We keep being asked for a left hand by people who already wear a shoulder harness and don't want batteries. So: a body-powered artificial hand, adult size, with five fingers. One pull on the harness cable closes it, the fingers settle round whatever they meet, and letting go opens it, palm down too. With the other hand the wearer should be able to choose all fingers, pointing, or thumb and two fingers, and set the thumb for holding a key or for meeting the fingertips. We build to order for one wearer at a time, about ten a year, so our fitter has to be able to take up stretch without dismantling the hand.

It screws into a standard hollow wrist unit: 1/2-20 UNF stud, 15 mm long, against a 50 mm round face. The harness hooks on to a 3/16 inch ball. Wrist face to longest fingertip 230 mm at most, palm no wider than 100 mm without the thumb, 500 g at most. A wearer pulls 100 N in use, 150 N in a hard tug, and has 60 mm of travel. For that we want 2 kg held in a wrapped grip, on anything from 40 to 80 mm thick, and a 15 N pinch. People will lean on the palm with 200 N, and knock the knuckles, a finger or the thumb with 100 N. It meets rain and sweat, gets wiped clean, and mustn't let a wet glass slip.

We have a normal small precision shop: saws, lathes, mills, grinder, presses, welding, printers and a moulding bench. Suppliers nearby cut and bend sheet, cast, forge, mould plastics and rubber, wind springs, heat-treat and plate.

# The design

**What one shoulder pull has to pay for**

1. **Travel is the scarce thing.** The wearer gives 100 N over 60 mm, and all five digits live on that. Each finger gets three joints and the thumb two, each digit closed by one 0.65 mm cord and opened by springs. A motion of its own for every joint would need more controls than one shoulder has.

2. **The cord's lever falls off toward the fingertip.** It runs 6, 3.7 and 2 mm from the three pins, which lie 101.5, 57 and 31 mm from the tip of a straight long finger. The ratios are 0.059, 0.065 and 0.065, so one push on the tip nearly balances all three joints. With 6 mm everywhere the end joint would have 0.19, and a pinch would curl the tip under. A full fist takes about (6 + 3.7)·π/2 + 2·1.40 = 18 mm of cord.

3. **A pulley doubles the pull for the fingers.** The cable runs round a pulley on a sliding carriage and ends on a lever that draws the thumb's cord. Both feel the pull, whichever is stopped.
   - Carriage travel is 18.2 mm. The lever takes 13·(cos 307° − cos 231°) = 16 mm. Together: 2·18.2 + 16 = 52 mm.
   - The four finger cords share 2·100 N, or 50 N each; about 42 N is the estimate after friction.
   - Pulling the carriage directly would give only 25 N a finger. Three falls of cable would need 3·18.2 + 16 = 71 mm, more than the wearer has.

**Fingers that stop at different times**

4. **Three balance bars share the carriage's force.** If all cords were tied to one bar, the first finger to touch would stop the rest. Springs in series would let them go on, but would eat travel. A main bar with a small bar at each end does it in 2 mm sheet. The eyes stand 3 mm ahead of each pivot, so a loaded bar rights itself.

5. **A pinch shouldn't feed idle fingers.** A horn on the main bar meets the carriage after 6.5° of tilt. The small bars' pivots are 43 mm apart, so ring and little finger can run 43·sin 6.5° = 4.9 mm ahead, and then most of the pull goes to index and middle. This loads the carriage 21.5 mm off centre, so it has a long nose, 49 mm in all. With greased friction of 0.15 the loss is about 2·0.15·21.5/49 = 13%; a 23 mm carriage would lose 28%.

6. **A sliding selector chooses the fingers.** Each finger cord carries a 3 mm ball. Wide openings in the bar pass it and slits stop it, in three positions with 4 mm steps. A dowel beside ribs on the carriage's nose keeps the selector from being moved once the hand starts to close.

**A thumb that faces two ways**

7. **The other hand swings the thumb 54° and it locks.** Friction would creep under a knock. The thumb's root sits on three hardened 3 mm dowels at 4.7 mm radius; a 1.7 mm push toward the fingers frees it. With 100 N at the end joint, 64 mm out, each dowel carries 100·64/(3·4.7) = 450 N. On 3 × 1.05 mm of full contact that is 140 MPa in the aluminium. A knock on the pad of the thumb's tip, 90 mm out, makes it 640 N and 200 MPa.

8. **Its cord keeps its length.** It runs in an S round a roller in the root's tail and a sheave on the pivot. As the thumb swings, one takes up what the other lets out.

9. **The thumb closes last.** A torsion spring on the lever delays it, so the index is shut before the thumb lands on its side in a key grip. At the lever's last stop the thumb's cord pulls at an arm of about 9 mm, so the spring costs it up to 370/9 = 41 N.

**Opening palm down**

10. **Every bending joint has a torsion spring round its pin.** A straight finger's knuckle spring gives 25 N mm against 16 N mm of finger weight. Fully bent it gives about 56 N mm: 32·56/(π·0.8³) = 1110 MPa, just over half the strength of 2100 MPa stainless wire. A coil spring returns the carriage.

**Bones, palm and skin**

11. **The links are 7075 aluminium.** A 100 N knock at the middle joint of a long finger puts 4450 N mm on the slotted tongue at its pin. Its two 1.7 mm cheeks, cut from a round neck of 14.6 mm and less the hole, have a section modulus of about 70 mm³, so 64 MPa. Printed ABS would break well below that.

12. **A 4 mm plate ties wrist to knuckles.** At its narrowest, 24.5 mm of metal is left between windows and slot, 62 mm behind the middle knuckle. A 100 N knock gives 6200/(24.5·4²/6) = 95 MPa.

13. **Each knuckle fork is a separate seat.** In a one-piece bar no drill could reach the pin holes past the neighbouring walls. Two M2.5 screws hold each seat; the same finger knock puts about 570 N on one of them, 170 MPa.

14. **Rubber wherever it grips.** Sleeves, caps and pads are nitrile, Shore 50 A. The palm pad lies on a ribbed roof that leads a lean to the walls, pillars and metalwork.

**Making ten a year**

- Links and thumb root: turned from 7075 bar, milled, reamed, anodised. Inside corners of 2.1 mm radius let a 4 mm cutter round.
- Base plate, lever, balance bars: laser-cut 7075, holes finished afterwards; the plate's blind slot is milled.
- Carriage, seats, thumb frame (7075), knuckle bar, wrist bracket, pulley block, selector (6061): milled.
- Wrist plate: turned and milled 7075.
- Sheaves and rollers: turned 7075, anodised; knuckle spools in acetal; cable pulley, thumb pulley and tail roller in brass.
- Swing pivot: 420 stainless, hardened and ground.
- Palm frame and back shell: printed ABS, since ten a year don't carry an injection mould.
- Rubber: press-cured in simple moulds.
- Torsion and coil springs: wound from stainless wire.
- Bought: dowels, screws, inserts, ball stops, ball terminal, polyethylene braid for cable and cords.

**Cords**

The pull cable enters through a 2.5 mm hole in the stud, with its mouth rounded to 1 mm for a slanting harness. Finger cords pass flared brass bushes into the knuckles. At each joint a grooved roller on either side keeps the cord on its sheave. The tightest bend over a turning wheel, at the end joints, is 2 mm to the cord's centre, three cord diameters.

**Assembly**

1. Build each digit from its tip: rollers, sleeves, adjuster, then spool and spring into each joint and the pin through.
2. Screw the fingers into the knuckle bar; fit the thumb into its frame with sheave, lock spring and pivot.
3. On the base plate fit wrist bracket, lever, carriage, bars and return spring.
4. Add knuckles and selector; put the balls on the cords and tie them to the bars.
5. Fit the palm cover, thumb and its pulley block, wrist plate and cable, then the back cover.
6. Set the cords, try every selector position, push the caps on.

For service, a fingertip cap peels off a groove. Behind it a hollow M5 screw holds the cord's knot and takes up 2.5 mm either way.

**Check against the brief**

- Stud, 50 mm face, ball: met, drawn as 1/2-20 UNF by 15 mm, 50 mm across and 3/16 inch.
- Length: met, 107.5 + 44.5 + 26 + 31 = 209 mm of 230. Palm width: met, 88.5 mm of 100, over the back pad.
- Mass: 460 g of 500 estimated; to be weighed. The cable lock called for below isn't in that, and has to fit in what is left.
- Travel: met, 52 mm of 60.
- Pinch of 15 N at 100 N: **missed**. About 10 N is the estimate, and 15 N needs some 140 N. Gearing the hand up 1.4 times instead would need 1.4·52 = 73 mm of travel. That won't fit your 60 mm, so we have to ask: will 15 N at a 140 N tug do?
- 2 kg on 40 to 80 mm: **missed** on the thicker sizes, to be tested on the others. On the thicker sizes, pulled straight off the palm, the estimate is barely 20 N. 2 kg weighs 19.6 N, so nothing is left over against a drop. Before release it needs a cable lock, set and freed by the other hand, that keeps a 150 N tug on the cable, for about 1.5·20 = 30 N, and is tested with 2 kg at 80 mm for slip and creep. The model doesn't have this lock: how to grip smooth 1 mm braid at 150 N without slip or cutting, and where the lock fits within the other hand's reach, have still to be worked out.
- Adapting fingers, three choices, two thumb positions: met, by three balance bars, three selector stops 4 mm apart and thumb locks 54° apart. The selector moves only with the hand open.
- Opening palm down: to be tested with the harness's drag.
- 150 N tug: 300 N on the pulley's 3 mm pin, 21 MPa in double shear; cords, knots, lever and its anchors to be tested.
- Knocks on knuckles, finger and thumb: to be tested; the sums above leave a margin for knocks at a finger's middle joint and on the thumb, with 64 to 200 MPa in 7075 that yields at about 500, but a knock at a fingertip doubles the load on the seat screw, to about 340 MPa, and puts 100·(101.5 + 62)/65 = 250 MPa in the plate. A2-70 screws yield at 450 MPa and A2-50 at 210, so the parts list, which only says stainless, must call for A2-70.
- 200 N on the palm: to be tested; estimates are 140 MPa in the plate and 17 MPa in the roof. Printed ABS is weakest between its layers, so the roof's print direction has to be settled first.
- Taking up stretch without dismantling: met for the five digit cords; stretch in the pull cable has to be taken up in the harness.
- Rain and sweat: to be tested. The skin is nitrile and most of the metal stainless, brass or anodised, but there are no seals, so it can be wiped and not soaked. The wrist bracket and pulley block are drawn in bare aluminium and must be anodised too. Wet glass: to be tested.
- Ten a year: met, with no tooling beyond rubber moulds and simple jigs.

Two hazards stay open. The wearer must keep pulling to hold, and a lapse drops the load until the hand has its cable lock. The tight bends at the end joints make cord life the first thing to test. A cord or pull cable that parts also lets the load fall, so before release that test must take in the cable where it rubs on the stud's mouth, and set an interval, well inside the shortest life it shows, at which the fitter renews cords and cable.

design.py (build123d, millimetres) builds the pieces and their assembly, and ends with product, the parts list, where each made piece names the folder of its shop programs. Its other words: bodies: what moves as one, the first standing still; joins: how the copies of a body hold; joints: a tree, each at 0 in the pose drawn; stops: copies that meet at the end of a range; couples: gears, screws, belts and cables; followers: pushed along until they touch; springs: their two ends; cables: drawn only; order: each copy with the way it comes from, and how far; show: about six seconds of the product at work; stands: false if it is held, hung or bolted down; mounted: what a wall, door or bench holds; part_of: the larger machine; yearly: how many are made in a year; spec: the ratings, loads, sizes and flows of such a product; drives: what moves each axis; tools: tool points with their payload. Part 1 of 3:

FILE: design.py
"""Body-powered, underactuated left prosthetic hand: one cable closes five tendon-driven digits.

The cable comes in through the stud, runs round a pulley on a carriage and ends on a lever, so that both feel its pull whichever is stopped.
Three balance bars share the carriage's force among the fingers, and the lever draws the thumb's tendon.
Torsion springs open every joint, and a coil spring returns the carriage; a selector holds chosen fingers open.
The palm's pieces are drawn about the wrist: x to the fingertips, y to the thumb, z out of the palm.
A link is drawn about its first pin: x along it, y along the pin, z to the side that it bends to.
"""

from collections import namedtuple
from functools import cache
from math import acos, asin, atan2, cos, degrees, hypot, pi, radians, sin, sqrt, tan

from build123d import *


# ---- Fits and threads
PRESS, RUN = -0.02, 0.03  # reamer sizes under and over a dowel
TIGHT = 0.03  # a turned shank over its reamed hole
GLUE_GAP = 0.05  # a drilled hole over a pin that is set in retaining compound
SIDE_PLAY = 0.1
LEAD_IN = 0.3
PITCH = {2.5: 0.45, 3: 0.5, 4: 0.7, 5: 0.8}
CLEAR = {2.5: 2.9, 3: 3.4, 4: 4.3}
SCREW, STOUT_SCREW = 2.5, 3  # the threads inside the hand
SUNK_HEAD = {2.5: 5.6, 3: 6.72}  # ISO 10642
INSERT_D, INSERT_L = 3.5, 4

# ---- Wrist
WRIST_D, WRIST_T, WRIST_EDGE = 50, 4, 0.4
STUD_D, STUD_L, STUD_PITCH = 12.7, 15, 1.27  # 1/2-20 UNF, the stud of adult terminal devices
STUD_HOLE_D, STUD_CHAMFER = 2.5, 0.9  # the cable's way, on into the hollow of the wrist unit
STUD_MOUTH_R = 1  # the cable slides over it when the harness pulls at a slant
RELIEF_R = 1  # the thread runs out in a round groove, so that the plate screws home
STUD_THREAD = STUD_L - 2 * RELIEF_R
PILOT_D, PILOT_L, PILOT_DEPTH = 12, 1.5, 1.8
NOTCH_W, NOTCH_Z, NOTCH_R = 12, -18, 2
SHELL_TONGUE, SHELL_TONGUE_PLAY = [(3.4, 5), (7, 3)], 0.3  # the back shell's tongue in that notch, and its root: length and depth
WRIST_SCREWS = [(y, z) for y in (15.5, -15.5) for z in (5.75, -5.75)]
WRIST_HEAD, WRIST_SEAT = 7.5, 7.9
WRIST_TAP, BAR_TAP, YOKE_TAP = (4, 7.5, 9.5), (SCREW, 7, 8.5), (STOUT_SCREW, 5.4, 6.4)  # size, depth of thread and of hole
BRACKET_X, BRACKET_H = 19, 9.5
ARM_X, ARM_Y, ARM_R, ARM_ROOT = 25, (8.4, 22.2), 3, 11  # the bracket's two arms, which lap the base plate
BEAM_X, BEAM_Y, BEAM_Z, BEAM_CHAMFER = 10, (18.8, 22.2), -10.5, 3  # its face stops the lever both ways
LUG_Y, LUG_Z, LUG_CHAMFER, LEG_HOLE = (1, 10), -18, 2, 1.8  # it holds a leg of the lever's spring
AXIS_HEIGHT = sqrt(WRIST_D**2 - NOTCH_W**2) / 2

# ---- Palm
WRIST_HALF_W = 21
SIDE = {1: 43.5, -1: -42}  # the walls toward the thumb and the little finger
FLANK_END = {1: (33.5, 24), -1: (43, 40)}  # x and radius where each flank turns parallel
WING_FLARE = 0.7
PALM_H, PALM_WALL, SHOULDER_R = 12, 2.2, 3.4
PLATE_T, PLATE_SETBACK = 4, 10  # 200 N on the palm bends it with 140 MPa
BAR_X, BAR_EDGE, LAST_BAY_Y, FRAME_GAP = 80, 0.8, -23, 0.2
TAB_X, TAB_STEP, TAB_T, TAB_H, TAB_SCREW = 65, 77, 2.5, 9.8, (70, 4.5)
SCALLOP_L, SCALLOP_R, SCALLOP_Z = 9.5, 4.5, 4  # in the walls between the fingers
TAB_Y = {way: y - way * TAB_T for way, y in SIDE.items()}
PAD_T, ROOF_T, PAD_BASE = 1.8, 2, 10.5
SHELF_Z = 8.8  # under the shoulder that joins wall and roof
PILLARS, PILLAR_D = [(77.7, 28.5), (68.5, 7.8), (68.5, -12.5)], 4  # under the roof, between the tendons
# Ribs lead a load on the roof to the walls, the pillars, the bracket's arms and the knuckle bar: 200 N on a 30 mm knob gives 17 MPa
RIB_T, RIB_Z, LONG_RIB_Z, ARCH_Z = 1.6, 8.5, 7, 10.4  # undersides: over the balance bars, and over the carriage
CROSS_RIBS = [(23.7, RIB_T, ARCH_Z), (35, RIB_T, ARCH_Z), (45.6, 4, PALM_H), (57, RIB_T, PALM_H), (68.5, RIB_T, ARCH_Z)]  # x, thickness, underside over the pulley
LONG_RIBS = [  # y, thickness, from x, to x, underside
    (-12.5, RIB_T, 21, 69, LONG_RIB_Z), (12.5, RIB_T, 21, 45, LONG_RIB_Z), (7.3, 2.4, 35, 69, ARCH_Z), (0, 2.4, 68.5, 79.5, PALM_H)]
ARCH_Y, ARCH_SPLAY, OPENING_R = (-3.5, 9.5), 2, 3
PAD_ROWS = [  # x, from y, to y, crown, fullness
    (2, -18.5, 18.5, 22.5, 2.1), (12, -23.5, 26, 22.3, 2.2), (22, -28, 34, 21.8, 2.4), (32, -32, 40.5, 21.2, 2.6),
    (42, -35.5, 43, 20.6, 2.7), (53, -37.5, 43.3, 20, 2.8), (64, -38, 43.4, 19.2, 3), (76, -38, 43.6, 18, 3.3),
    (88, -38.7, 43.8, 16, 3.6), (100, -39, 43.8, 13.8, 3.8)]
PAD_FRONT = [(88.5, -40, 6), (93, -10, 60), (98, 20, 50), (94.5, 35, 15), (88, 45, 0)]
BACK_LAYERS = (0, 1.2, 2.8)  # depths of the skin's outside, the shell's outside and its inside
BACK_BASE, BACK_RIM, BACK_LIP_END = -1.5, -2, 72  # the pad's lip covers the lower half of the base plate's edge
BACK_ROWS = [
    (2, -22, 21, -23, 2.4), (14, -29.5, 30.2, -23, 2.6), (26, -35.5, 39, -21, 2.7), (38, -40.7, 44.1, -18.8, 2.9),
    (50, -43.3, 45, -17.8, 3), (62, -43.5, 45, -17.2, 3), (74, -43.3, 44.8, -15.8, 3), (83, -41, 42.5, -13.3, 3),
    (89, -38, 39.5, -10, 3)]
FRAME_SCREWS = [(23.7, 31.8), (23.7, -26.4)]  # through back shell and base plate into the palm frame
SHELL_SCREWS = [(82.5, 12), (82.5, -12)]
BACK_SCREWS = FRAME_SCREWS + SHELL_SCREWS
BACK_BOSS_D, BACK_BORE_D, BACK_FLOOR = 7.6, 5.2, 2
LEVER_AT = (22, 11.7)  # the screw of its post is the sixth that holds the bracket
BRACKET_SCREWS = [(14.5, 21), (14.5, -21), (22, 19), (22, -19), (22, -11.7)]
BAR_SCREWS, EAR_R = [(88, 22), (95, 0.5), (85.5, -20.5)], 3.6  # the middle one stands ahead of the carriage's nose, in an ear of the plate
BOSS_D, TAB_BACKING = 6.6, 1.6
PLATE_WINDOWS = [[(30, -8), (30, -22), (46, -36), (78.5, -36), (78.5, -29.7), (64.5, -29.7), (64.5, -8)], [(30, 12), (47, 12), (49, 37.5), (43, 37.5), (30, 24)],
                 [(53, 33.3), (79.5, 33.3), (79.5, 26.5), (86, 26.5), (86, 39.5), (53, 39.5)]]
WINDOW_CORNER, PLATE_NOTCH = 3, (20.5, 6.5)  # the notch between the bracket's arms: its end and half width

# ---- Joints: widths of tongue and slot, nose radius, shoulder; the tendon's arm, and the rim and arbor of its spool;
# the spring's outer radius, wire, turns, legs, and the rise of its near leg; the rollers that hold the tendon on its sheave before and after the joint.
# The arms fall off as a fingertip's leverage does, so that a pinch doesn't curl the tip under
Hinge = namedtuple("Hinge", "pin tongue slot nose shoulder arm rim arbor coil wire turns legs slant before after")
BASE = Hinge(3, 10.4, 7, 7, 7, 6, 6.9, 9.6, 6.3, 0.8, 5, (7.3, 12), 21.5, (-10, 1.5), (10.5, 0.5))
MIDDLE = Hinge(3, 9.4, 6.3, 6, 4.5, 3.7, 6, 7.6, 5.1, 0.7, 5, (11.5, 11.5), -6, (-9.6, -1), (9.4, -1.1))
END = Hinge(2.5, 7.5, 5.1, 4.2, 4.5, 2, 4.2, 6.2, 4.2, 0.6, 4, (9.5, 9.5), -5.5, (-7.6, -1.1), (7.6, -0.8))
THUMB_BASE = MIDDLE._replace(arm=6.4, rim=7, slant=0, before=(-10.4, 1.7), after=(10.5, 0.5))
CABLE_D = 1
CABLE_DROOP = ((-18.5, -1.5, -4), (-25, -3, -16))  # it hangs from the stud
TERMINAL_D, TERMINAL_AT, CABLE_LIE = 4.8, (-46, -12), 25  # the 3/16 inch ball that a harness hooks on to, and the way its cable lies
GUIDE_D, TENDON_D = 2, 0.65
ROLLER_ROOT, ROLLER_RIM, ROLLER_HUB = 2, 3.2, 1.6  # radii; every roller's flanges come within 0.5 of its sheave's, so no slack tendon passes
SEAT_ROLLER_RIM, SEAT_ROLLER_L = 2.9, 3.2
CUTTER_R = 2.1  # inside corners of slots and forks
RAMP_R, CHEEK_R, HEEL_R, FLARE = 3.2, 6, 2, 25
FLAT_L, BASE_RAMP, SLOT_BEYOND = 6.5, 2, 1.4
NOSE_BEVEL = 0.4  # it leads each fork on
NOSE_RELIEF, HEEL_Z = 0.3, (-0.6, -2.5)  # the base joint's nose runs clear of its seat, and rises to the heel
SHEAVE_W, SHEAVE_GROOVE, SPOOL_PLAY = 1.7, 0.8, 0.1
WIRE_MODULUS = 193000  # of the springs
WIRE_GRADE, WIRE_STRENGTH = "EN 10270-3 1.4310-HS", {0.6: 2150, 0.7: 2100, 0.8: 2100, 1.6: 1900}  # of the torsion springs: least MPa by diameter
# Degrees by which each spring is wound up as drawn. They balance at 5.1 N on a finger's tendon and 2.9 N on the thumb's.
# A straight finger's base spring gives 25 N mm, against 16 N mm of its weight with the palm down.
# At the bent stops they reach 1160 MPa at most, settled on their arbors: 55% of the wire's strength
PRELOAD = {"Base spring": 89, "Middle spring": 75, "End spring": 50, "Thumb base spring": 73, "Thumb end spring": 28, "Lever spring": 31}

# ---- Fingers
FINGERS = ["index", "middle", "ring", "little"]
FINGER_PITCH, KNUCKLE_Z = 22, 5
KNUCKLE_X, FAN = [105, 107.5, 103, 98.5], [1, -2, -5, -5]
REST = (17, 13.5, 13)
BENT = (90, 90, 80)
Link = namedtuple("Link", "d length near far flats root opened bent lightening")  # the last: size and places of holes under the sleeve
FIRST = Link(16, 44.5, BASE, MIDDLE, 15, 10, 0, BENT[1], (8.5, [17.5, 28]))
SHORT = FIRST._replace(length=32.5, lightening=(8, [16.7]))
SECOND = Link(15, 26, MIDDLE, END, 13, 14, 0, BENT[2], (5, [13.9]))
NECK_D, NECK_CONE = 14.6, 2
STEM_D, STEM_L, STEM_R, END_GROOVE, STEM_THREAD = 11.5, 25, 5, 12.8, 14  # inside the cap
ADJUSTER_D, ADJUSTER_L, ADJUSTER_X = 5, 7, 15.3  # the hollow screw in each stem that sets its tendon's length, 2.5 either way
ADJUSTER_BORE, ADJUSTER_MOUTH, KNOT_POCKET = 1.2, 2.6, (3, 4)
CAP_D, CAP_TIP, RUBBER_EDGE = 14.2, 31, 0.6
CAP_BEAD_X, CAP_BEAD_W, CAP_BEAD_D = 16, 3, 9  # a square bead in each cap sits in a groove of the stem
SLEEVE_D, SMALL_SLEEVE_D, STRETCH = 20, 18.5, 0.5  # the rubber is made 3% under what it grips, and each sleeve is bonded to its link
FIRST_SLEEVE, SECOND_SLEEVE = (9.5, 7.5), (4.5, 5.8)  # bare lengths at each end
INDEX_FLANK, INDEX_NOTCH_Z, INDEX_NOTCH_R = 6.5, 5, 1.5
SEAT_W, SEAT_BACK, SEAT_NOSE, SEAT_CHAMFER = 15, 13, 4, 1.5
SEAT_SILL, SEAT_CEILING, WINDOW_R = -4, 5.2, 1.6  # the roller's flanges clear the window by 0.5
SEAT_SCREWS = [(-1.2, 4.6), (-3.2, -2.5)]  # the upper takes a push on a finger's pad, the lower one on its back: 370 N for 100 N on the fist
SPINE_T, BAY_Y = 4.5, (-7.7, 5.6)  # behind each seat: the bar's thickness, and the bay for the screws' heads
EYELET_D, EYELET_BORE = 3, 1.6  # the brass bush where a tendon passes the knuckle bar
EYELET_FLARE = (1.5, 0.75)  # radius and length of its rear mouth, which the tendon enters at a slant
TENDON_Z = 4.2

# ---- Thumb
SWING_AT, SWING_REST, SWING_OPPOSED, THUMB_ROLL = (60, 22, 15), 16, 54, 35
THUMB_REST = (10, -8)
ROOT = Link(15, 27, None, THUMB_BASE, 15, 11, -7, 90, None)
THUMB = Link(16, 37, THUMB_BASE, END, 13, 16, -19, 76, (8.5, [20]))
ROOT_TONGUE, ROOT_SLOT, ROOT_SLOT_END, ROOT_SHOULDER, ROOT_GROOVE = 9.4, 2.5, 12, 4.5, 7
ROOT_SLEEVE, THUMB_SLEEVE = (6, 9), (5, 6.5)
THUMB_CAP_D, THUMB_CAP_TIP, THUMB_CAP_DOME, THUMB_CAP_DROP = 15.2, 30.5, 10.5, 2.8
SWING_PIN, SWING_PILOT, SWING_HEAD, SWING_RELIEF, DRIVER_SLOT = 4, 1, (6.5, 2), (2.3, 0.9), (0.8, 1)  # a shoulder screw let into the cheek, M3 at its tip
# The tendon runs in an S round a roller in the root's tail and the sheave on its pivot. As the thumb is opposed, the roller takes up what the sheave lets out
SWING_ARM, SWING_RIM, TAIL_AT, TAIL_D, TENDON_HOLE = 3.05, 3.6, (5.5, 205), 3.4, 5.5
TAIL_PIN_L, TAIL_PIN_END = 6, 2.5  # its hole is blind, short of the lock's
# Three hardened dowels in the frame lock the thumb at the side and opposed; 100 N at its tip puts 640 N and 200 MPa on each hole.
# The other hand pushes the root toward the fingers to free it
LOCK_D, LOCK_L, LOCK_AT, LOCK_DEPTH, LOCK_HOLE_DEPTH, LOCK_TRAVEL = 3, 6, (4.7, 252), 1.35, 1.5, 1.7
LOCK_PLAY, LOCK_POCKET, LOCK_SPRING = 0.05, 2, (6, 0.5, 4.8, 7.3)  # the spring: outside, wire, fitted and free length
YOKE_L, YOKE_BACK, YOKE_UNDER, YOKE_ROOM, YOKE_EDGE_R, YOKE_STOP_R = 19, -11.5, -8.7, 7.7, 3.5, 5  # from the swing axis
YOKE_BEVEL = 0.6
FOOT, FOOT_R = (-4.2, -6.5, 6.3), (6, 2.8)  # rear x and both y, from the swing axis; its corners are round for the tendons that brush them
YOKE_SCREWS = [(66.2, 18.3), (66.2, 25.5)]
WINDOW_W, WINDOW_Y, WINDOW_LIP = 21.8, 10, 1.5
TROUGH_Y, TROUGH_KNEE, TROUGH_Z, TROUGH_SILL = 28.7, 34, (6.3, 7.3), 9  # the bed under the thumb's root

# ---- Lever, carriage, balance bars, selector
SHEET = 2
OPEN_X, STROKE, DRAWN = 47, 18.2, 2.8  # the carriage with the fingers straight, its travel (a fist takes 17.7), and its travel as drawn
CARRIAGE_AT = (OPEN_X - DRAWN, 2)
CARRIAGE_X, CARRIAGE_W, CARRIAGE_UNDER = (-4, 45), 7.2, -2.8  # it slides, greased, in a slot of the base plate; its long nose keeps it from jamming under a one-sided load
NOSE_TOP, NOSE_SLOT_DEPTH = -0.1, 3  # the nose runs on under the selector
CHEEK_X, CHEEK_Y, CHEEK_H = (11.5, 19), (-5, 7), 9.8
KEEL, KEEL_TAIL, RETAINER = (12.5, -7.6), 5, (2.5, -5.4)  # from x and bottom; from x on the side that the cable leaves free; pin and its z
BELLY, CABLE_WAY = (3.5, -3.8), (2, -2.3)  # from x and z: the body is deeper beside the pulley, with a channel for the cable
ROD_D, ROD_L, ROD_AT, ROD_PLAY = 2, 60, (4.3, 7.6), 0.3  # it guides the return spring, beside the carriage's middle
RETURN_SPRING = (4, 0.5, CARRIAGE_AT[0] + CHEEK_X[0] - BEAM_X, 64)  # outside, wire, fitted and free length: 4 N with the hand open, 9 N shut
PULLEY_X, PULLEY_ARM, PULLEY_W, PULLEY_PIN, PULLEY_ROOM = 15.5, 6.5, 3, 3, 7.8  # its pin lies in the tendons' plane, so that nothing tips the carriage
DRIVE_D, DRIVE_WASHER, BLOCK_R = 5, (6, 2.7, 0.5), 1
# The lever's two arms, for the cable and for the thumb's tendon, and their directions with the hand open.
# It draws 14.7 mm of that tendon, of which the thumb's two joints take 14.2
LEVER_ARMS, LEVER_OPEN, LEVER_TURN, LEVER_DRAWN = (13, 12), (231, 57), 76, 10.5
LEVER_R, LEVER_DROP = 6, 0.6
LEVER_TIP_R = round(LEVER_AT[0] - BEAM_X + LEVER_ARMS[0] * cos(radians(LEVER_OPEN[0])), 1)
LEVER_Z = -PLATE_T - LEVER_DROP - SHEET
POST_D, POST_HEAD_T, BUSH_D, BUSH_BELOW, BUSH_ABOVE, LEVER_ARBOR = 6, 1, 8, 7.8, 0.5, 11.6
BUSH_TIGHT = 0.06  # the cords tilt the lever on this short seat; the bush's bore is reamed again after pressing
POST_SKIRT, POST_RECESS = 1.5, 6.5  # the post's head runs on round its screw's head, so that the spring's last turn bears on it
POST_BORE, SPIGOT_D, SPIGOT_L = 3.3, 5, 3.5  # the post's spigot stands in a reamed hole of the base plate, which takes the cords' pull
# The spring that times the thumb, 60 to 370 N mm with its coil settled against the bush: the index is on its stop before the thumb comes down on its flank
LEVER_COIL, LEVER_WIRE, LEVER_TURNS, LEVER_LEGS = 7.2, 1.6, 5, (15.5, 9)
TENDON_PITCH, BAR_LEAD = 21.5, 3  # each bar's ends stand ahead of its pivot, so that it rights itself
MAIN_HUB, MAIN_TIP, MAIN_TILT, MAIN_Z = 5.5, 3.7, 24, 0.4
# A horn on the main bar meets the carriage's cheek when ring and little finger are 5 mm ahead. In a pinch they then idle, and index and middle finger get most of the pull
MAIN_STOP, HORN_X, HORN_W, HORN_ROOT, HORN_R = 6.5, 16, 2.8, 13.5, 1
SMALL_HUB, SMALL_TIP, SMALL_TILT, EYE_D, EYE_MOUTH = 3.5, 2.1, 55, 1.5, 2.1
BAR_GAP, BAR_WASHER = 0.8, 6.5  # the tendons' loops pass between the small bars and the main one
SMALL_Z = MAIN_Z + SHEET + BAR_GAP
PIVOT_D, PIVOT_SEAT, PIVOT_HEAD = 4, 3.5, (6, 0.6)
PIVOT_TAIL, PIVOT_PEEN = 0.2, 4.5  # each pivot is a shoulder rivet, whose tail is peened flush into a countersink under the main bar
ANCHOR_D, ANCHOR_L, CORD_GROOVE = 7, 3.6, 1
ANCHOR_ROOT, ANCHOR_NECK = ANCHOR_D - 2 * CORD_GROOVE, 1.8  # the thumb's anchor has a neck for the leg of the lever's spring
CORD_Z = (0, -ANCHOR_NECK / 2)  # the grooves for the cable and for the thumb's tendon, from the middle of each anchor
SELECTOR_X, SELECTOR_T, SELECTOR_H, SELECTOR_STEP, SELECTOR_MARGIN = 73.2, 4.4, 8, 4, 2.5
SELECTOR_SCREWS, SELECTOR_HUMP = (23.5, -19.5), (7, 10.5, 10)  # the hump that bears the dimples: half widths at top and foot, height
# A ball in the knuckle bar is pressed 0.8 deep into one of three dimples with 5 N; it takes 7 N to shift the selector
DETENT_BALL, DETENT_BORE, DETENT_Z, DIMPLE_D, DETENT_SPRING = 4, 4.1, 7.5, 3.2, (3.8, 0.5, 11, 14.5)  # the spring: outside, wire, fitted and free length
# A dowel under the selector runs beside two ribs on the carriage's nose, and can cross behind them only within 1 mm of open
INTERLOCK_L, INTERLOCK_OUT, INTERLOCK_FREE, LANE_W, LANE_Z = 6, 1.4, 1, 2.6, -1.6
BEAD_D, BEAD_X, PASS_W, PASS_SPARE, SLIT_W = 3, 78.3 - DRAWN, 4.2, 1.5, 1.6
SLIDER_D, SLIDER_PLAY, SLIDER_FLANGE, KNOB_D, KNOB_L, KNURL_L, KNOB_ROOM = 4.4, 0.3, (6.5, 1), 8, 10.5, 3, 1.5
THUMB_PULLEY_ARM, THUMB_PULLEY_W, THUMB_PULLEY_Z, THUMB_PULLEY_PIN = 3.5, 2.8, -6, 2.5
PULLEY_BLOCK, BLOCK_BEVEL, KEEPER_Z = (52.5, 69.5, 13.8, 28.9, 7.3), 3, -10.4  # x, x, y, y, thickness; the slot's floor keeps a slack tendon in the groove
TRUMPET_D, TRUMPET_BORE, TRUMPET_R = 6, 2.2, (0.8, 1.6)  # the cable guide, and the radii of its mouths

LOW = (Align.CENTER, Align.CENTER, Align.MIN)
HIGH = (Align.CENTER, Align.CENTER, Align.MAX)
FAR = 60  # a cut that goes right through


def dowel_hole(pin):
    """The reamed hole that holds an m6 dowel. No reamer is under 2, so the guide pins are a push fit, shut in by sleeve, cap or knuckle bar."""
    return max(pin + PRESS, 2)


# ---- Outlines: lists of corners (u, v) or (u, v, radius)
def polar(r, angle, about=(0, 0)):
    return about[0] + r * cos(radians(angle)), about[1] + r * sin(radians(angle))


def turned(p, angle, about=(0, 0)):
    """The corner p, turned by angle and then moved to about."""
    return (*polar(hypot(p[0], p[1]), degrees(atan2(p[1], p[0])) + angle, about), *p[2:])


def meet(a, b):
    """Where two lines cross; each is the direction of its normal and its distance from the origin."""
    (p, d), (q, e) = (radians(a[0]), a[1]), (radians(b[0]), b[1])
    return (d * sin(q) - e * sin(p)) / sin(q - p), (e * cos(p) - d * cos(q)) / sin(q - p)


def blend(before, corner, after):
    """Start, middle and end of the arc that rounds a corner."""
    here, r = Vector(corner[:2]), corner[2]
    u, v = (Vector(before[:2]) - here).normalized(), (Vector(after[:2]) - here).normalized()
    half = radians(u.get_angle(v)) / 2
    return here + u * (r / tan(half)), here + (u + v).normalized() * (r / sin(half) - r), here + v * (r / tan(half))


def sketch(corners, plane=Plane.XY):
    ends = [blend(corners[i - 1], c, corners[(i + 1) % len(corners)]) if c[2:] and c[2] else (Vector(c[:2]),) for i, c in enumerate(corners)]
    with BuildSketch(plane) as outline:
        with BuildLine():
            for before, here in zip(ends[-1:] + ends, ends):
                if (here[0] - before[-1]).length > 1e-5:
                    Line(before[-1], here[0])
                if len(here) == 3:
                    ThreePointArc(*here)
        make_face()
    return outline.sketch


def box(u0, u1, v0, v1, r=0):
    return [(u0, v0, r), (u1, v0, r), (u1, v1, r), (u0, v1, r)]


def belt(discs):
    """The outline that passes from disc to disc (u, v, radius), counter-clockwise."""
    normals = [degrees(atan2(b[1] - a[1], b[0] - a[0]) + asin((a[2] - b[2]) / hypot(b[0] - a[0], b[1] - a[1]))) - 90
               for a, b in zip(discs, discs[1:] + discs[:1])]
    corners = []
    for (u, v, r), a, b in zip(discs, normals[-1:] + normals, normals):
        bend = (b - a + 90) % 360 - 90
        parts = 2 if bend > 120 else 1
        half = bend / parts / 2
        corners += [(*polar(r / cos(radians(half)), a + (2 * k + 1) * half, (u, v)), r) for k in range(parts)]
    return corners


def side(y=0):
    """The plane of x and z at y; it looks toward -y."""
    return Plane.XZ.offset(-y)


def lathe(profile):
    """The half section (radius, z) of a turned piece."""
    return sketch(profile, Plane.XZ)


def steps(*rings, bore=0):
    """The half section of stacked rings (diameter, from z, to z)."""
    rim = [(d / 2, z) for d, z0, z1 in rings for z in (z0, z1)]
    return [(bore / 2, rim[0][1]), *rim, (bore / 2, rim[-1][1])]


def blind_thread(size, thread, depth):
    Hole(size / 2, thread)
    Hole((size - PITCH[size]) / 2, depth)


def sunk_hole(size, depth):
    CounterSinkHole(CLEAR[size] / 2, SUNK_HEAD[size] / 2, depth, 90)


def dome(rows, base, inset=0):
    """Sections of a smooth cushion on the plane z = base, through rows along x; inset takes a skin off it."""
    faces = []
    for k, (x, y0, y1, crown, full) in enumerate(rows):
        a, b = rows[max(k - 1, 0)], rows[min(k + 1, len(rows) - 1)]
        y0, y1 = (y + way * inset * hypot(1, (b[i] - a[i]) / (b[0] - a[0])) for y, way, i in ((y0, 1, 1), (y1, -1, 2)))
        up = 1 if crown > base else -1
        half, rise = (y1 - y0) / 2, abs(crown - base) - inset
        rays = [pi * i / 16 for i in range(17)]
        reach = [(abs(cos(t)) ** full + abs(sin(t)) ** full) ** (-1 / full) for t in rays]
        arch = [(x, y0 + half + half * r * cos(t), base + up * rise * r * sin(t)) for r, t in zip(reach, rays)]
        lift = up * rise * pi / 16
        curve = Edge.make_spline([Vector(p) for p in arch], [Vector(0, 0, lift), Vector(0, 0, -lift)], parameters=list(range(17)), scale=False)
        faces.append(Face(Wire([curve, Edge.make_line(arch[-1], arch[0])])))
    return faces


@cache
def cushion(back, inset):
    with BuildPart() as body:
        loft(dome(BACK_ROWS, BACK_BASE, inset) if back else dome(PAD_ROWS, PAD_BASE, inset))
    return body.part


def flank(x, way):
    """The y of the palm's side wall at x, toward the thumb (1) or the little finger (-1)."""
    return way * WRIST_HALF_W + (SIDE[way] - way * WRIST_HALF_W) * (x - WRIST_T) / (FLANK_END[way][0] - WRIST_T)


def flank_lean(way):
    return atan2(abs(SIDE[way]) - WRIST_HALF_W, FLANK_END[way][0] - WRIST_T)


def palm_outline(x0, front, inset=0):
    """The palm's plan from x0 on, closed by the corners of front."""
    sides = []
    for way in (-1, 1):
        (x, r), lean = FLANK_END[way], flank_lean(way)
        sides.append([(x0, flank(x0, way) - way * inset / cos(lean)), (x + inset * tan(lean / 2), SIDE[way] - way * inset, r - inset)])
    return sides[0] + front + sides[1][::-1]


def knuckle(i):
    return KNUCKLE_X[i], (1.5 - i) * FINGER_PITCH


def at_seat(i, *corner):
    return turned(corner, FAN[i], knuckle(i))


def tendon_y(i):
    return CARRIAGE_AT[1] + (1.5 - i) * TENDON_PITCH


def gate_y(i):
    """Where a tendon crosses the selector, on its way from its bar to its bush."""
    eye, (x, y) = CARRIAGE_AT[0] + 2 * BAR_LEAD, at_seat(i, -SEAT_BACK - SPINE_T, sheave_y(BASE))
    return round(tendon_y(i) + (y - tendon_y(i)) * (SELECTOR_X - eye) / (x - eye), 1)


def far_guide(link):
    return link.length + link.far.before[0], link.far.before[1]


def coil_pitch(wire):
    return wire + 0.02


def coil_l(hinge):
    return hinge.wire + hinge.turns * coil_pitch(hinge.wire)


def spool_l(hinge):
    return hinge.slot - 2 * SIDE_PLAY


def sheave_y(hinge):
    return (spool_l(hinge) - SHEAVE_W) / 2


def slot_end(hinge):
    return hinge.shoulder + SLOT_BEYOND


def fork_end(hinge):
    return hinge.nose + CUTTER_R + 0.2


def tendon_grooves(link):
    """At each end the groove is as wide as that joint's slot, so that its walls keep the roller in line with the sheave."""
    near, far = link.near, link.far
    return [box(-FAR, link.length + FAR, -far.slot / 2, far.slot / 2), box(-near.nose - CUTTER_R, near.after[0] + ROLLER_RIM + CUTTER_R, -near.slot / 2, near.slot / 2, CUTTER_R)]


def nose_outline(hinge, d):
    """A tongue seen along its pin. The base joint's has a heel, which meets its seat when the finger is straight."""
    if hinge is BASE:
        n, r = hinge.nose, hinge.nose - NOSE_RELIEF
        return [(hinge.shoulder, d), (hinge.shoulder - BASE_RAMP, r, RAMP_R), (-r, r, r), (-r, HEEL_Z[0], RAMP_R), (-n, HEEL_Z[1]),
                (-n, -n, HEEL_R), (hinge.shoulder - BASE_RAMP, -n, RAMP_R), (hinge.shoulder, -d)]
    n = hinge.nose
    return [(*meet((90 + FLARE, n), (90, d / 2 + 1)),), (*meet((90 + FLARE, n), (180, n)), n),
            (*meet((180, n), (270 - FLARE, n)), n), (*meet((270 - FLARE, n), (270, d / 2 + 1)),)]


def cheek_outline(link):
    """A fork seen along its pin: the next link's shoulder stops on its end when open, and on its top when bent."""
    s, out = link.far.shoulder, link.d / 2 + 1
    end, top = (link.opened, s), (link.bent, s)
    foot = meet(top, (180, link.root))
    corners = [meet((270, out), end), (*meet(end, top), CHEEK_R), (*foot, RAMP_R), (foot[0] - out + foot[1], out)]
    return [(link.length + c[0], *c[1:]) for c in corners]


def tongue_side(hinge, way):
    """What is cut from beside a tongue: its flat, and a lead-in for the fork."""
    x, y = -hinge.nose, hinge.tongue / 2
    return [(u, way * v) for u, v in ((hinge.shoulder, FAR), (hinge.shoulder, y), (x + NOSE_BEVEL, y), (x - 1, y - NOSE_BEVEL - 1), (x - 1, FAR))]


# ---- Digits
def make_link(link):
    """A round link: slotted tongue toward the wrist, fork toward the tip, and a tendon groove on whose floor the springs' legs bear."""
    near, far, length = link.near, link.far, link.length
    with BuildPart() as part:
        with Locations((-near.nose, 0, 0)):
            Cylinder(link.d / 2, length + FAR, rotation=(0, 90, 0), align=LOW)
        if near is BASE:
            revolve(sketch([(-FAR, NECK_D / 2), (near.shoulder, NECK_D / 2), (near.shoulder + NECK_CONE, link.d / 2), (-FAR, FAR)]), Axis.X, mode=Mode.SUBTRACT)
        extrude(sketch(nose_outline(near, link.d) + cheek_outline(link), side()), FAR, both=True, mode=Mode.INTERSECT)
        for way in (1, -1):
            extrude(sketch(tongue_side(near, way)), FAR, both=True, mode=Mode.SUBTRACT)
            extrude(sketch(box(length - FLAT_L, length + FAR, way * link.flats / 2, way * FAR)), FAR, both=True, mode=Mode.SUBTRACT)
        gap = far.tongue / 2 + SIDE_PLAY
        extrude(sketch(box(-FAR, slot_end(near), -near.slot / 2, near.slot / 2, CUTTER_R)), FAR, both=True, mode=Mode.SUBTRACT)
        extrude(sketch(box(length - fork_end(far), length + FAR, -gap, gap, CUTTER_R)), FAR, both=True, mode=Mode.SUBTRACT)
        for groove in tendon_grooves(link):
            extrude(sketch(groove, Plane.XY.offset(-near.coil)), FAR, mode=Mode.SUBTRACT)
        with BuildSketch(side()):
            Circle((near.pin + RUN) / 2)
            with Locations(near.after, far_guide(link)):
                Circle(dowel_hole(GUIDE_D) / 2)
            with Locations((length, 0)):
                Circle(dowel_hole(far.pin) / 2)
            with Locations(*((x, 0) for x in link.lightening[1])):
                Circle(link.lightening[0] / 2)
        extrude(amount=FAR, both=True, mode=Mode.SUBTRACT)
    return part.part


def make_first_link():
    return make_link(FIRST)


def make_short_link():
    return make_link(SHORT)


def make_middle_link():
    return make_link(SECOND)


def make_thumb_link():
    return make_link(THUMB)


def cap_bead():
    return sketch(box(CAP_BEAD_X - CAP_BEAD_W / 2, CAP_BEAD_X + CAP_BEAD_W / 2, CAP_BEAD_D / 2, STEM_D))


def make_end_link():
    with BuildPart() as part:
        revolve(sketch([(-END.nose, 0), (STEM_L, 0), (STEM_L, STEM_D / 2, STEM_R), (-END.nose, STEM_D / 2)]), Axis.X)
        revolve(cap_bead(), Axis.X, mode=Mode.SUBTRACT)
        extrude(sketch(nose_outline(END, STEM_D) + [(FAR, -FAR), (FAR, FAR)], side()), FAR, both=True, mode=Mode.INTERSECT)
        for way in (1, -1):
            extrude(sketch(tongue_side(END, way)), FAR, both=True, mode=Mode.SUBTRACT)
        extrude(sketch(box(-FAR, slot_end(END), -END.slot / 2, END.slot / 2, CUTTER_R)), FAR, both=True, mode=Mode.SUBTRACT)
        extrude(sketch(box(0, END_GROOVE, -END.slot / 2, END.slot / 2, CUTTER_R), Plane.XY.offset(-END.coil)), FAR, mode=Mode.SUBTRACT)
        with Locations(Plane.YZ.offset(STEM_L)):
            Hole(ADJUSTER_D / 2, STEM_THREAD)
        with BuildSketch(side()):
            Circle((END.pin + RUN) / 2)
            with Locations(END.after):
                Circle(dowel_hole(GUIDE_D) / 2)
        extrude(amount=FAR, both=True, mode=Mode.SUBTRACT)
    return part.part


def adjuster_bore():
    """The half section (x, radius) of the tendon's way through it, from the mouth to the pocket for the knot."""
    r, mouth, pocket, floor = ADJUSTER_BORE / 2, ADJUSTER_MOUTH / 2, KNOT_POCKET[0] / 2, ADJUSTER_L - KNOT_POCKET[1]
    return [(0, mouth), (mouth - r, r), (floor, r), (floor, pocket), (ADJUSTER_L, pocket)]


def driver_slot(end):
    width, depth = DRIVER_SLOT
    return sketch(box(end - depth, FAR, -width / 2, width / 2), side())


def make_tendon_adjuster():
    r = ADJUSTER_D / 2
    with BuildPart() as part:
        revolve(sketch([*adjuster_bore(), (ADJUSTER_L, r), (LEAD_IN, r), (0, r - LEAD_IN)]), Axis.X)
        extrude(driver_slot(ADJUSTER_L), FAR, both=True, mode=Mode.SUBTRACT)
    return part.part


LOCK_PINS = [polar(LOCK_AT[0], LOCK_AT[1] + k * SWING_OPPOSED) for k in (-1, 0, 1)]
LOCK_HOLES = [polar(LOCK_AT[0], LOCK_AT[1] - SWING_REST + k * SWING_OPPOSED) for k in (-2, -1, 0, 1)]
SWING_FRAME = Rot(THUMB_ROLL - 90, 0, 0)  # in the root: y along the swing pin


def root_flat():
    """A flat of the root's tongue. The square part of its shoulder stops the thumb at the side, the slanted part stops it opposed."""
    square, slanted, out = (0, ROOT_SHOULDER), (90 - SWING_REST - SWING_OPPOSED, ROOT_SHOULDER), ROOT.d
    return [(-FAR, -out), (ROOT_SHOULDER, -out), (*meet(square, slanted), YOKE_STOP_R - 1), meet(slanted, (90, out)), (-FAR, out)]


def make_thumb_root():
    """A ball-ended tongue that swings in the thumb frame, and a fork rolled toward the fingers."""
    r, far, gap = ROOT.d / 2, ROOT.far, ROOT.far.tongue / 2 + SIDE_PLAY
    across, upright = Plane(SWING_FRAME * side().location), Plane(SWING_FRAME)
    with BuildPart() as part:
        revolve(sketch([(-r, 0), (FAR, 0), (FAR, r), (-r, r, r)]), Axis.X)
        extrude(sketch([(-FAR, FAR), (-FAR, -FAR)] + cheek_outline(ROOT), side()), FAR, both=True, mode=Mode.INTERSECT)
        extrude(sketch(box(ROOT.length - fork_end(far), FAR, -gap, gap, CUTTER_R)), FAR, both=True, mode=Mode.SUBTRACT)
        extrude(sketch(box(ROOT_GROOVE, FAR, -far.slot / 2, far.slot / 2, CUTTER_R), Plane.XY.offset(-far.coil)), FAR, mode=Mode.SUBTRACT)
        with BuildSketch(side()):
            with Locations(far_guide(ROOT)):
                Circle(dowel_hole(GUIDE_D) / 2)
            with Locations((ROOT.length, 0)):
                Circle(dowel_hole(far.pin) / 2)
        extrude(amount=FAR, both=True, mode=Mode.SUBTRACT)
        for way in (1, -1):
            extrude(sketch(root_flat(), across.offset(way * ROOT_TONGUE / 2)), way * FAR, mode=Mode.SUBTRACT)
        extrude(sketch(box(-FAR, ROOT_SLOT_END, -ROOT_SLOT / 2, ROOT_SLOT / 2), upright), FAR, both=True, mode=Mode.SUBTRACT)
        with BuildSketch(across):
            Circle((SWING_PIN + RUN) / 2)
        extrude(amount=FAR, both=True, mode=Mode.SUBTRACT)
        with BuildSketch(across.offset(-ROOT_TONGUE / 2)):
            with Locations(*LOCK_HOLES):
                Circle((LOCK_D + LOCK_PLAY) / 2)
        extrude(amount=LOCK_HOLE_DEPTH, mode=Mode.SUBTRACT)
        with BuildSketch(across.offset(-TAIL_PIN_END)):
            with Locations(polar(*TAIL_AT)):
                Circle((GUIDE_D + GLUE_GAP) / 2)
        extrude(amount=FAR, mode=Mode.SUBTRACT)
        with BuildSketch(across.offset(ROOT_TONGUE / 2)):
            Circle(SWING_HEAD[0] / 2)
        extrude(amount=-LOCK_POCKET, mode=Mode.SUBTRACT)
    return part.part


def seat_outline():
    low, top = -KNUCKLE_Z, PALM_H - KNUCKLE_Z
    return [(-SEAT_BACK, low), (SEAT_NOSE, low, SEAT_NOSE), (SEAT_NOSE, top, SEAT_NOSE), (-SEAT_BACK, top)]


def seat_window():
    """A slot for the tendon's roller, widened below to a sill for the spring's leg."""
    y0, y1 = (sheave_y(BASE) + way * (SEAT_ROLLER_L / 2 + SIDE_PLAY) for way in (-1, 1))
    wide = y0 - WINDOW_R - SIDE_PLAY
    return [(wide, SEAT_SILL, WINDOW_R), (y1, SEAT_SILL, WINDOW_R), (y1, SEAT_CEILING, WINDOW_R), (y0, SEAT_CEILING, WINDOW_R), (y0, 0), (wide, 0, WINDOW_R)]


def make_knuckle_seat():
    # The fork of a base joint. It is let into the knuckle bar, whose walls no drill could pass
    gap = BASE.tongue / 2 + SIDE_PLAY
    with BuildPart() as part:
        extrude(sketch(seat_outline(), side()), SEAT_W / 2, both=True)
        chamfer(part.edges().filter_by(Axis.Z).group_by(Axis.X)[0], SEAT_CHAMFER)
        extrude(sketch(box(-BASE.nose, FAR, -gap, gap)), FAR, both=True, mode=Mode.SUBTRACT)
        extrude(sketch(seat_window(), Plane.YZ), -FAR, mode=Mode.SUBTRACT)
        with BuildSketch(side()):
            Circle(dowel_hole(BASE.pin) / 2)
            with Locations(BASE.before):
                Circle(dowel_hole(GUIDE_D) / 2)
        extrude(amount=FAR, both=True, mode=Mode.SUBTRACT)
        with BuildSketch(Plane.YZ):
            with Locations(*SEAT_SCREWS):
                Circle(SCREW / 2)
        extrude(amount=-FAR, mode=Mode.SUBTRACT)
    return part.part


def grooved(r, z, groove):
    """The corners of a half-round groove in a rim of radius r."""
    return [(r, z - groove), (r - groove, z - groove, groove), (r - groove, z + groove, groove), (r, z + groove)]


Wheel = namedtuple("Wheel", "rim root width groove bore hub hubs", defaults=(0, (0, 0)))  # radii, but the bore's diameter; the hub's length on each side


def spool(hinge):
    """The sheave that gives the tendon its arm, in one with the arbor of the spring."""
    return Wheel(hinge.rim, hinge.arm - TENDON_D / 2, SHEAVE_W, SHEAVE_GROOVE, hinge.pin + SPOOL_PLAY, hinge.arbor / 2, (spool_l(hinge) - SHEAVE_W, 0))


def roller(hinge):
    """It is as long as its joint's spool."""
    return spool(hinge)._replace(rim=ROLLER_RIM, root=ROLLER_ROOT, bore=GUIDE_D + SPOOL_PLAY, hub=ROLLER_HUB)


WHEELS = {  # all run greased on their pins
    "Base spool": spool(BASE), "Middle spool": spool(MIDDLE), "End spool": spool(END), "Thumb spool": spool(THUMB_BASE),
    "Base roller": roller(BASE), "Middle roller": roller(MIDDLE), "Guide roller": roller(END),
    "Seat roller": roller(BASE)._replace(rim=SEAT_ROLLER_RIM, hubs=[(SEAT_ROLLER_L - SHEAVE_W) / 2] * 2),
    "Swing sheave": Wheel(SWING_RIM, SWING_ARM - TENDON_D / 2, ROOT_SLOT - 2 * SIDE_PLAY, 1.3, SWING_PIN + SPOOL_PLAY),
    "Thumb pulley": Wheel(THUMB_PULLEY_ARM + 0.7, THUMB_PULLEY_ARM - TENDON_D / 2, THUMB_PULLEY_W, 1.3, THUMB_PULLEY_PIN + RUN),
    "Cable pulley": Wheel(PULLEY_ARM + 0.8, PULLEY_ARM - CABLE_D / 2, PULLEY_W, 1.5, PULLEY_PIN + RUN),
}


def make_wheel(name):
    """About z, with the middle of its groove at z = 0."""
    w = WHEELS[name]
    half, (below, above) = w.width / 2, w.hubs
    with BuildPart() as part:
        Cylinder(w.rim, w.width)
        if w.hub:
            with Locations((0, 0, -half - below)):
                Cylinder(w.hub, below + w.width + above, align=LOW)
        revolve(lathe(box(w.root, FAR, -w.groove / 2, w.groove / 2)), Axis.Z, mode=Mode.SUBTRACT)
        Hole(w.bore / 2)
    return part.part


def make_base_spool():
    return make_wheel("Base spool")


def make_middle_spool():
    return make_wheel("Middle spool")


def make_end_spool():
    return make_wheel("End spool")


def make_thumb_spool():
    return make_wheel("Thumb spool")


def make_base_roller():
    return make_wheel("Base roller")


def make_middle_roller():
    return make_wheel("Middle roller")


def make_guide_roller():
    return make_wheel("Guide roller")


def make_seat_roller():
    return make_wheel("Seat roller")


def make_swing_sheave():
    return make_wheel("Swing sheave")


def make_thumb_pulley():
    return make_wheel("Thumb pulley")


def make_cable_pulley():
    return make_wheel("Cable pulley")


Coil = namedtuple("Coil", "r wire turns legs angle")  # as fitted: the last leg leaves at that angle, after whole turns


def coil(hinge, bend):
    return Coil(hinge.coil - hinge.wire / 2, hinge.wire, hinge.turns, hinge.legs, bend + hinge.slant)


# The lever's spring has one leg in the bracket's lug, and presses the other on the neck of the thumb's anchor
LEVER_WRAP = 90 + LEVER_OPEN[1] + LEVER_DRAWN - round(degrees(acos((LEVER_COIL + (LEVER_WIRE + ANCHOR_ROOT) / 2) / LEVER_ARMS[1])), 1)
COILS = {
    "Base spring": coil(BASE, REST[0]), "Middle spring": coil(MIDDLE, REST[1]), "End spring": coil(END, REST[2]),
    "Thumb base spring": coil(THUMB_BASE, THUMB_REST[0]), "Thumb end spring": coil(END, THUMB_REST[1]),
    "Lever spring": Coil(LEVER_COIL, LEVER_WIRE, LEVER_TURNS, LEVER_LEGS, LEVER_WRAP),
}


def spring_tips(name):
    r, wire, turns, legs, angle = COILS[name]
    return (r, -legs[0], 0), (*turned((r, legs[1]), angle), coil_pitch(wire) * (turns + angle / 360))


def spring_rate(name):
    """N mm a degree."""
    r, wire, turns, legs, angle = COILS[name]
    return radians(WIRE_MODULUS * pi * wire**4 / 64 / (r * radians(360 * turns + angle) + sum(legs) / 3))


LEVER_LEG = (LEVER_AT[1] - LEVER_COIL, round(LEVER_Z - SIDE_PLAY - LEVER_WIRE / 2 - spring_tips("Lever spring")[1][2], 1))  # its y and z


def make_spring(name):
    """A torsion spring about z."""
    (r, wire, *_), (first, last) = COILS[name], spring_tips(name)
    with BuildPart() as part:
        with BuildLine() as path:
            Line(first, (r, 0, 0))
            turns = Helix(coil_pitch(wire), last[2], r)
            Line(turns @ 1, last)
        with BuildSketch(Plane(first, z_dir=(0, 1, 0))):
            Circle(wire / 2)
        sweep(path=path.wire(), transition=Transition.TRANSFORMED)
    return part.part


def make_base_spring():
    return make_spring("Base spring")


def make_middle_spring():
    return make_spring("Middle spring")


def make_end_spring():
    return make_spring("End spring")


def make_thumb_base_spring():
    return make_spring("Thumb base spring")


def make_thumb_end_spring():
    return make_spring("Thumb end spring")


def make_lever_spring():
    return make_spring("Lever spring")


def sleeve_section(x0, x1, bore, d):
    return sketch([(x0, bore / 2), (x1, bore / 2), (x1, d / 2, RUBBER_EDGE), (x0, d / 2, RUBBER_EDGE)])


def make_sleeve(d, link, bare, flank_l=0):
    end = link.length - bare[1]
    with BuildPart() as part:
        revolve(sleeve_section(bare[0], end + flank_l, link.d - STRETCH, d), Axis.X)
        if flank_l:  # the thumb presses on these flanks in a side pinch
            extrude(sketch(box(end, FAR, INDEX_NOTCH_Z, FAR, INDEX_NOTCH_R), side()), FAR, both=True, mode=Mode.SUBTRACT)
    return part.part


def make_first_sleeve():
    return make_sleeve(SLEEVE_D, FIRST, FIRST_SLEEVE)


def make_index_sleeve():
    return make_sleeve(SLEEVE_D, FIRST, FIRST_SLEEVE, INDEX_FLANK)


def make_short_sleeve():
    return make_sleeve(SLEEVE_D, SHORT, FIRST_SLEEVE)


def make_middle_sleeve():
    return make_sleeve(SMALL_SLEEVE_D, SECOND, SECOND_SLEEVE)


def make_root_sleeve():
    return make_sleeve(SMALL_SLEEVE_D, ROOT, ROOT_SLEEVE)


def make_thumb_sleeve():
    return make_sleeve(SLEEVE_D, THUMB, THUMB_SLEEVE)


def cap_room():
    r = (STEM_D - STRETCH) / 2
    return sketch([(0, 0), (STEM_L, 0), (STEM_L, r, STEM_R), (0, r)]) - cap_bead()


def make_finger_cap():
    r = CAP_D / 2
    with BuildPart() as part:
        revolve(sketch([(END.shoulder, 0), (CAP_TIP, 0), (CAP_TIP, r, r), (END.shoulder, r, RUBBER_EDGE)]), Axis.X)
        revolve(cap_room(), Axis.X, mode=Mode.SUBTRACT)
    return part.part


def make_thumb_cap():
    """Straight along the nail, sloping on the pad side."""
    r, start = THUMB_CAP_D / 2, THUMB_CAP_TIP - THUMB_CAP_DOME
    with BuildPart() as part:
        for angle in range(0, 85, 12):
            radius, rise = polar(1, angle)
            with BuildSketch(Plane.YZ.offset(start + THUMB_CAP_DOME * rise)):
                with Locations((0, -THUMB_CAP_DROP * rise**2)):
                    Circle(r * radius)
        loft()
        with BuildSketch(Plane.YZ.offset(start)):
            Circle(r)
        extrude(amount=END.shoulder - start)
        fillet(part.edges().group_by(Axis.X)[0], RUBBER_EDGE)
        revolve(cap_room(), Axis.X, mode=Mode.SUBTRACT)
    return part.part


# ---- Chassis
def wrist_faces():
    """The half sections (radius, x) of the stud's side and of the pilot's, each from the axis out to the rim."""
    r, e, stud, pilot, end = WRIST_D / 2, WRIST_EDGE, STUD_D / 2, (PILOT_D - RUN) / 2, WRIST_T + PILOT_L
    return ([(stud - STUD_CHAMFER, -STUD_L), (stud, STUD_CHAMFER - STUD_L), (stud, 0), (r - e, 0), (r, e)],
            [(pilot - LEAD_IN, end), (pilot, end - LEAD_IN), (pilot, WRIST_T), (r - e, WRIST_T), (r, WRIST_T - e)])

def make_wrist_plate():
    outer, inner = wrist_faces()
    with BuildPart() as part:
        revolve(sketch([(x, r) for r, x in [(0, -STUD_L), *outer, *inner[::-1], (0, WRIST_T + PILOT_L)]]), Axis.X)
        with Locations((-RELIEF_R, 0, 0)):
            Torus(STUD_D / 2, RELIEF_R, rotation=(0, 90, 0), mode=Mode.SUBTRACT)
        extrude(sketch(box(-NOTCH_W / 2, NOTCH_W / 2, -FAR, NOTCH_Z, NOTCH_R), Plane.YZ), FAR, both=True, mode=Mode.SUBTRACT)
        with Locations(Plane((-STUD_L, 0, 0), z_dir=(-1, 0, 0))):
            Hole(STUD_HOLE_D / 2, FAR)
        fillet(part.edges().filter_by(GeomType.CIRCLE).group_by(Axis.X)[0].sort_by(SortBy.RADIUS)[0], STUD_MOUTH_R)
        with Locations(*(Plane((0, y, z), z_dir=(-1, 0, 0)) for y, z in WRIST_SCREWS)):
            CounterSinkHole(CLEAR[4] / 2, WRIST_SEAT / 2, WRIST_T, 90)
    return part.part


def bracket_outline():
    """Its tabs are let into the palm's flanks; between the arms the cable passes."""
    def half(way):
        inner, outer = (way * y for y in ARM_Y)
        return [(WRIST_T, way * WRIST_HALF_W), (BRACKET_X, flank(BRACKET_X, way)), (BRACKET_X, outer, CUTTER_R), (ARM_X, outer, ARM_R), (ARM_X, inner, ARM_R), (BEAM_X, way * ARM_ROOT, CUTTER_R)]
    return half(-1) + half(1)[::-1]


def beam_outlines():
    """The bracket behind the base plate, and the beam and the lug under that: plan, bottom and chamfer."""
    plan = lambda rear, front: [(WRIST_T, -rear[0]), (BEAM_X, -front[0]), (BEAM_X, front[1]), (WRIST_T, rear[1])]
    return [(plan([WRIST_HALF_W] * 2, [abs(flank(BEAM_X, way)) for way in (-1, 1)]), -PLATE_T, 0),
            (plan([BEAM_Y[0]] * 2, [BEAM_Y[1]] * 2), BEAM_Z, BEAM_CHAMFER), (box(WRIST_T, BEAM_X, *LUG_Y), LUG_Z, LUG_CHAMFER)]


ROD_SEAT = (CARRIAGE_AT[1] + ROD_AT[0], ROD_AT[1])


def make_wrist_bracket():
    with BuildPart() as part:
        extrude(sketch(bracket_outline()), BRACKET_H)
        for corners, bottom, bevel in beam_outlines():
            extrude(sketch(corners), bottom, dir=(0, 0, 1))
            if bevel:
                chamfer(part.edges().group_by(Axis.Z)[0].filter_by(Axis.Y, reverse=True), bevel)
        with Locations(Plane((WRIST_T, 0, 0), z_dir=(-1, 0, 0))):
            Hole(PILOT_D / 2, PILOT_DEPTH)
            Hole(TRUMPET_D / 2, BEAM_X)
        with Locations(*(Plane((WRIST_T, y, z), z_dir=(-1, 0, 0)) for y, z in WRIST_SCREWS)):
            blind_thread(*WRIST_TAP)
        with Locations(Plane((WRIST_T, *LEVER_LEG), z_dir=(-1, 0, 0))):
            Hole(LEG_HOLE / 2, BEAM_X)
        with Locations(Plane((WRIST_T, *ROD_SEAT), z_dir=(-1, 0, 0))):
            Hole((ROD_D + GLUE_GAP) / 2, BEAM_X)
        with Locations(*((x, y, BRACKET_H) for x, y in [*BRACKET_SCREWS, LEVER_AT])):
            Hole(STOUT_SCREW / 2, BRACKET_H)
    return part.part


def bar_front():
    """The knuckle bar's front from the little finger's side to the thumb's: five walls and four pockets."""
    w = (SEAT_W + SIDE_PLAY) / 2
    corners = []
    for i in (3, 2, 1, 0):
        corners += [at_seat(i, SEAT_NOSE, -w), at_seat(i, -SEAT_BACK, -w, CUTTER_R), at_seat(i, -SEAT_BACK, w, CUTTER_R), at_seat(i, SEAT_NOSE, w)]
    return [(BAR_X, SIDE[-1]), (corners[0][0], SIDE[-1] - WING_FLARE), *corners, (corners[-1][0], SIDE[1])]


WEB_X = SELECTOR_X + SELECTOR_T / 2 + SLIDER_PLAY
DETENT_X = SELECTOR_X + (SELECTOR_T - DIMPLE_D) / 2 + DETENT_BALL / sqrt(2)  # the ball's middle, in a dimple of 90 degrees
DETENT_NEST = DETENT_X + sqrt(DETENT_BALL**2 - (DETENT_SPRING[0] - 2 * DETENT_SPRING[1]) ** 2) / 2  # where it nests in the spring's end
DETENT_DEPTH = round(DETENT_NEST + DETENT_SPRING[2] - WEB_X, 2)


def bar_rear():
    """Its rear, back again: the tabs, and a bay for each seat's screws. The web between middle and ring finger runs back to the selector."""
    back, (low, high) = -SEAT_BACK - SPINE_T, BAY_Y
    corners = [(TAB_X + BAR_EDGE, SIDE[1]), (TAB_X, SIDE[1] - BAR_EDGE), (TAB_X, TAB_Y[1]), (BAR_X, TAB_Y[1], CUTTER_R)]
    webs = [BAR_X, BAR_X, WEB_X, BAR_X]
    for i in (0, 1, 2):
        left, right = at_seat(i, back, high, CUTTER_R), at_seat(i, back, low, CUTTER_R)
        corners += [(webs[i], left[1]), left, right, (webs[i + 1], right[1])]
    corners += [(BAR_X, LAST_BAY_Y), (*at_seat(3, back, high + 1), CUTTER_R), (at_seat(3, back, low)[0], TAB_Y[-1], CUTTER_R)]
    return corners + [(TAB_X, TAB_Y[-1]), (TAB_X, SIDE[-1] + BAR_EDGE), (TAB_X + BAR_EDGE, SIDE[-1])]


def bar_noses():
    """The front edge of each wall."""
    front = bar_front()
    return [(front[k], front[k + 1]) for k in (1, 5, 9, 13, 17)]


def bar_scallops():
    middles = [((x0 + x1) / 2, (y0 + y1) / 2) for (x0, y0), (x1, y1) in bar_noses()[3:0:-1]]
    return [[turned(corner, (FAN[i] + FAN[i + 1]) / 2, at) for corner in box(-SCALLOP_L, SCALLOP_L, -SCALLOP_R, SCALLOP_R, SCALLOP_R)] for i, at in enumerate(middles)]


def seat_plane(i, x, y, z):
    """On a seat's axis, looking toward the wrist."""
    return Plane((*at_seat(i, x, y), KNUCKLE_Z + z), z_dir=(*polar(-1, FAN[i]), 0))


def bar_sides():
    """The two top edges that are chamfered, counter-clockwise."""
    front = bar_front()
    return [[(TAB_STEP, SIDE[-1]), *front[:2]], [front[-1], (TAB_STEP, SIDE[1])]]


def tab_steps():
    return [box(0, TAB_STEP, y - 2 * TAB_T, y + 2 * TAB_T) for y in SIDE.values()]


def make_knuckle_bar():
    with BuildPart() as part:
        extrude(sketch(bar_front() + bar_rear()), PALM_H)
        top = part.edges().filter_by(GeomType.LINE).group_by(Axis.Z)[-1]
        chamfer([e for e in top if e.length > 10 and not SIDE[-1] + 0.1 < e.center().Y < SIDE[1] - 0.1], BAR_EDGE)
        for (x0, y0), (x1, y1) in bar_noses():
            along = Vector(x1 - x0, y1 - y0).normalized()
            nose = Plane(((x0 + x1) / 2, (y0 + y1) / 2, 0), x_dir=(along.Y, -along.X, 0), z_dir=-along)
            r = SEAT_NOSE
            waste = [(-r - 1, 0), (0, 0, r), (0, PALM_H, r), (-r - 1, PALM_H), (-r - 1, PALM_H + 1), (1, PALM_H + 1), (1, -1), (-r - 1, -1)]
            extrude(sketch(waste, nose), hypot(x1 - x0, y1 - y0) / 2 + 3, both=True, mode=Mode.SUBTRACT)
        for corners in bar_scallops():
            extrude(sketch(corners, Plane.XY.offset(SCALLOP_Z)), FAR, mode=Mode.SUBTRACT)
        for corners in tab_steps():
            extrude(sketch(corners, Plane.XY.offset(TAB_H)), FAR, mode=Mode.SUBTRACT)
        with Locations(*(seat_plane(i, -SEAT_BACK - SPINE_T, *at) for i in range(4) for at in SEAT_SCREWS)):
            Hole(CLEAR[SCREW] / 2, SPINE_T + 1)
        with Locations(*(seat_plane(i, -SEAT_BACK - SPINE_T, sheave_y(BASE), TENDON_Z - KNUCKLE_Z) for i in range(4))):
            Hole(EYELET_D / 2, SPINE_T + 1)
        with Locations(*(Plane((TAB_SCREW[0], SIDE[way], TAB_SCREW[1]), z_dir=(0, way, 0)) for way in (1, -1))):
            sunk_hole(SCREW, TAB_T + 1)
        with Locations(*(Plane((x, y, 0), z_dir=(0, 0, -1)) for x, y in BAR_SCREWS)):
            blind_thread(*BAR_TAP)
        with Locations(Plane((WEB_X, 0, DETENT_Z), z_dir=(-1, 0, 0))):
            Hole(DETENT_BORE / 2, DETENT_DEPTH)
    return part.part


THUMB_RISE = SWING_AT[:2]  # where the thumb's tendon goes up through the plate


def thumb_slot(rear, front, play):
    """A slot in the plane of the thumb's pulley, measured from the tendon's rise."""
    (x, y), w = THUMB_RISE, THUMB_PULLEY_W / 2 + play
    return box(x + rear, x + front, y - w, y + w, w)


def plate_outline():
    (x0, y0), (x1, y1), (u, v) = (KNUCKLE_X[3] - PLATE_SETBACK + 1.5, -26), (KNUCKLE_X[1] - PLATE_SETBACK, 11), BAR_SCREWS[1]
    on_edge = lambda y: (x0 + (x1 - x0) * (y - y0) / (y1 - y0), y)
    ear = [on_edge(v - 1.5 * EAR_R), (u + EAR_R, v - EAR_R / 2, EAR_R), (u + EAR_R, v + EAR_R / 2, EAR_R), on_edge(v + 1.2 * EAR_R)]
    front = [(KNUCKLE_X[3] - PLATE_SETBACK - 0.5, SIDE[-1], 2), (x0, y0, 10), *ear, (x1, y1, 30), (KNUCKLE_X[0] - PLATE_SETBACK, SIDE[1], 2)]
    x, y = PLATE_NOTCH
    return palm_outline(BEAM_X, front) + [(BEAM_X, y), (x, y, WINDOW_CORNER), (x, -y, WINDOW_CORNER), (BEAM_X, -y)]


def carriage_slots():
    """The slot for keel and pulley, right through, and the blind one for the nose. Their ends stop the carriage."""
    x0, y, w = OPEN_X - STROKE + CARRIAGE_X[0], CARRIAGE_AT[1], (CARRIAGE_W + SLIDER_PLAY) / 2
    return [box(x0, OPEN_X + x, y - w, y + w, BLOCK_R + SIDE_PLAY) for x in (CHEEK_X[1] + 1, CARRIAGE_X[1])]
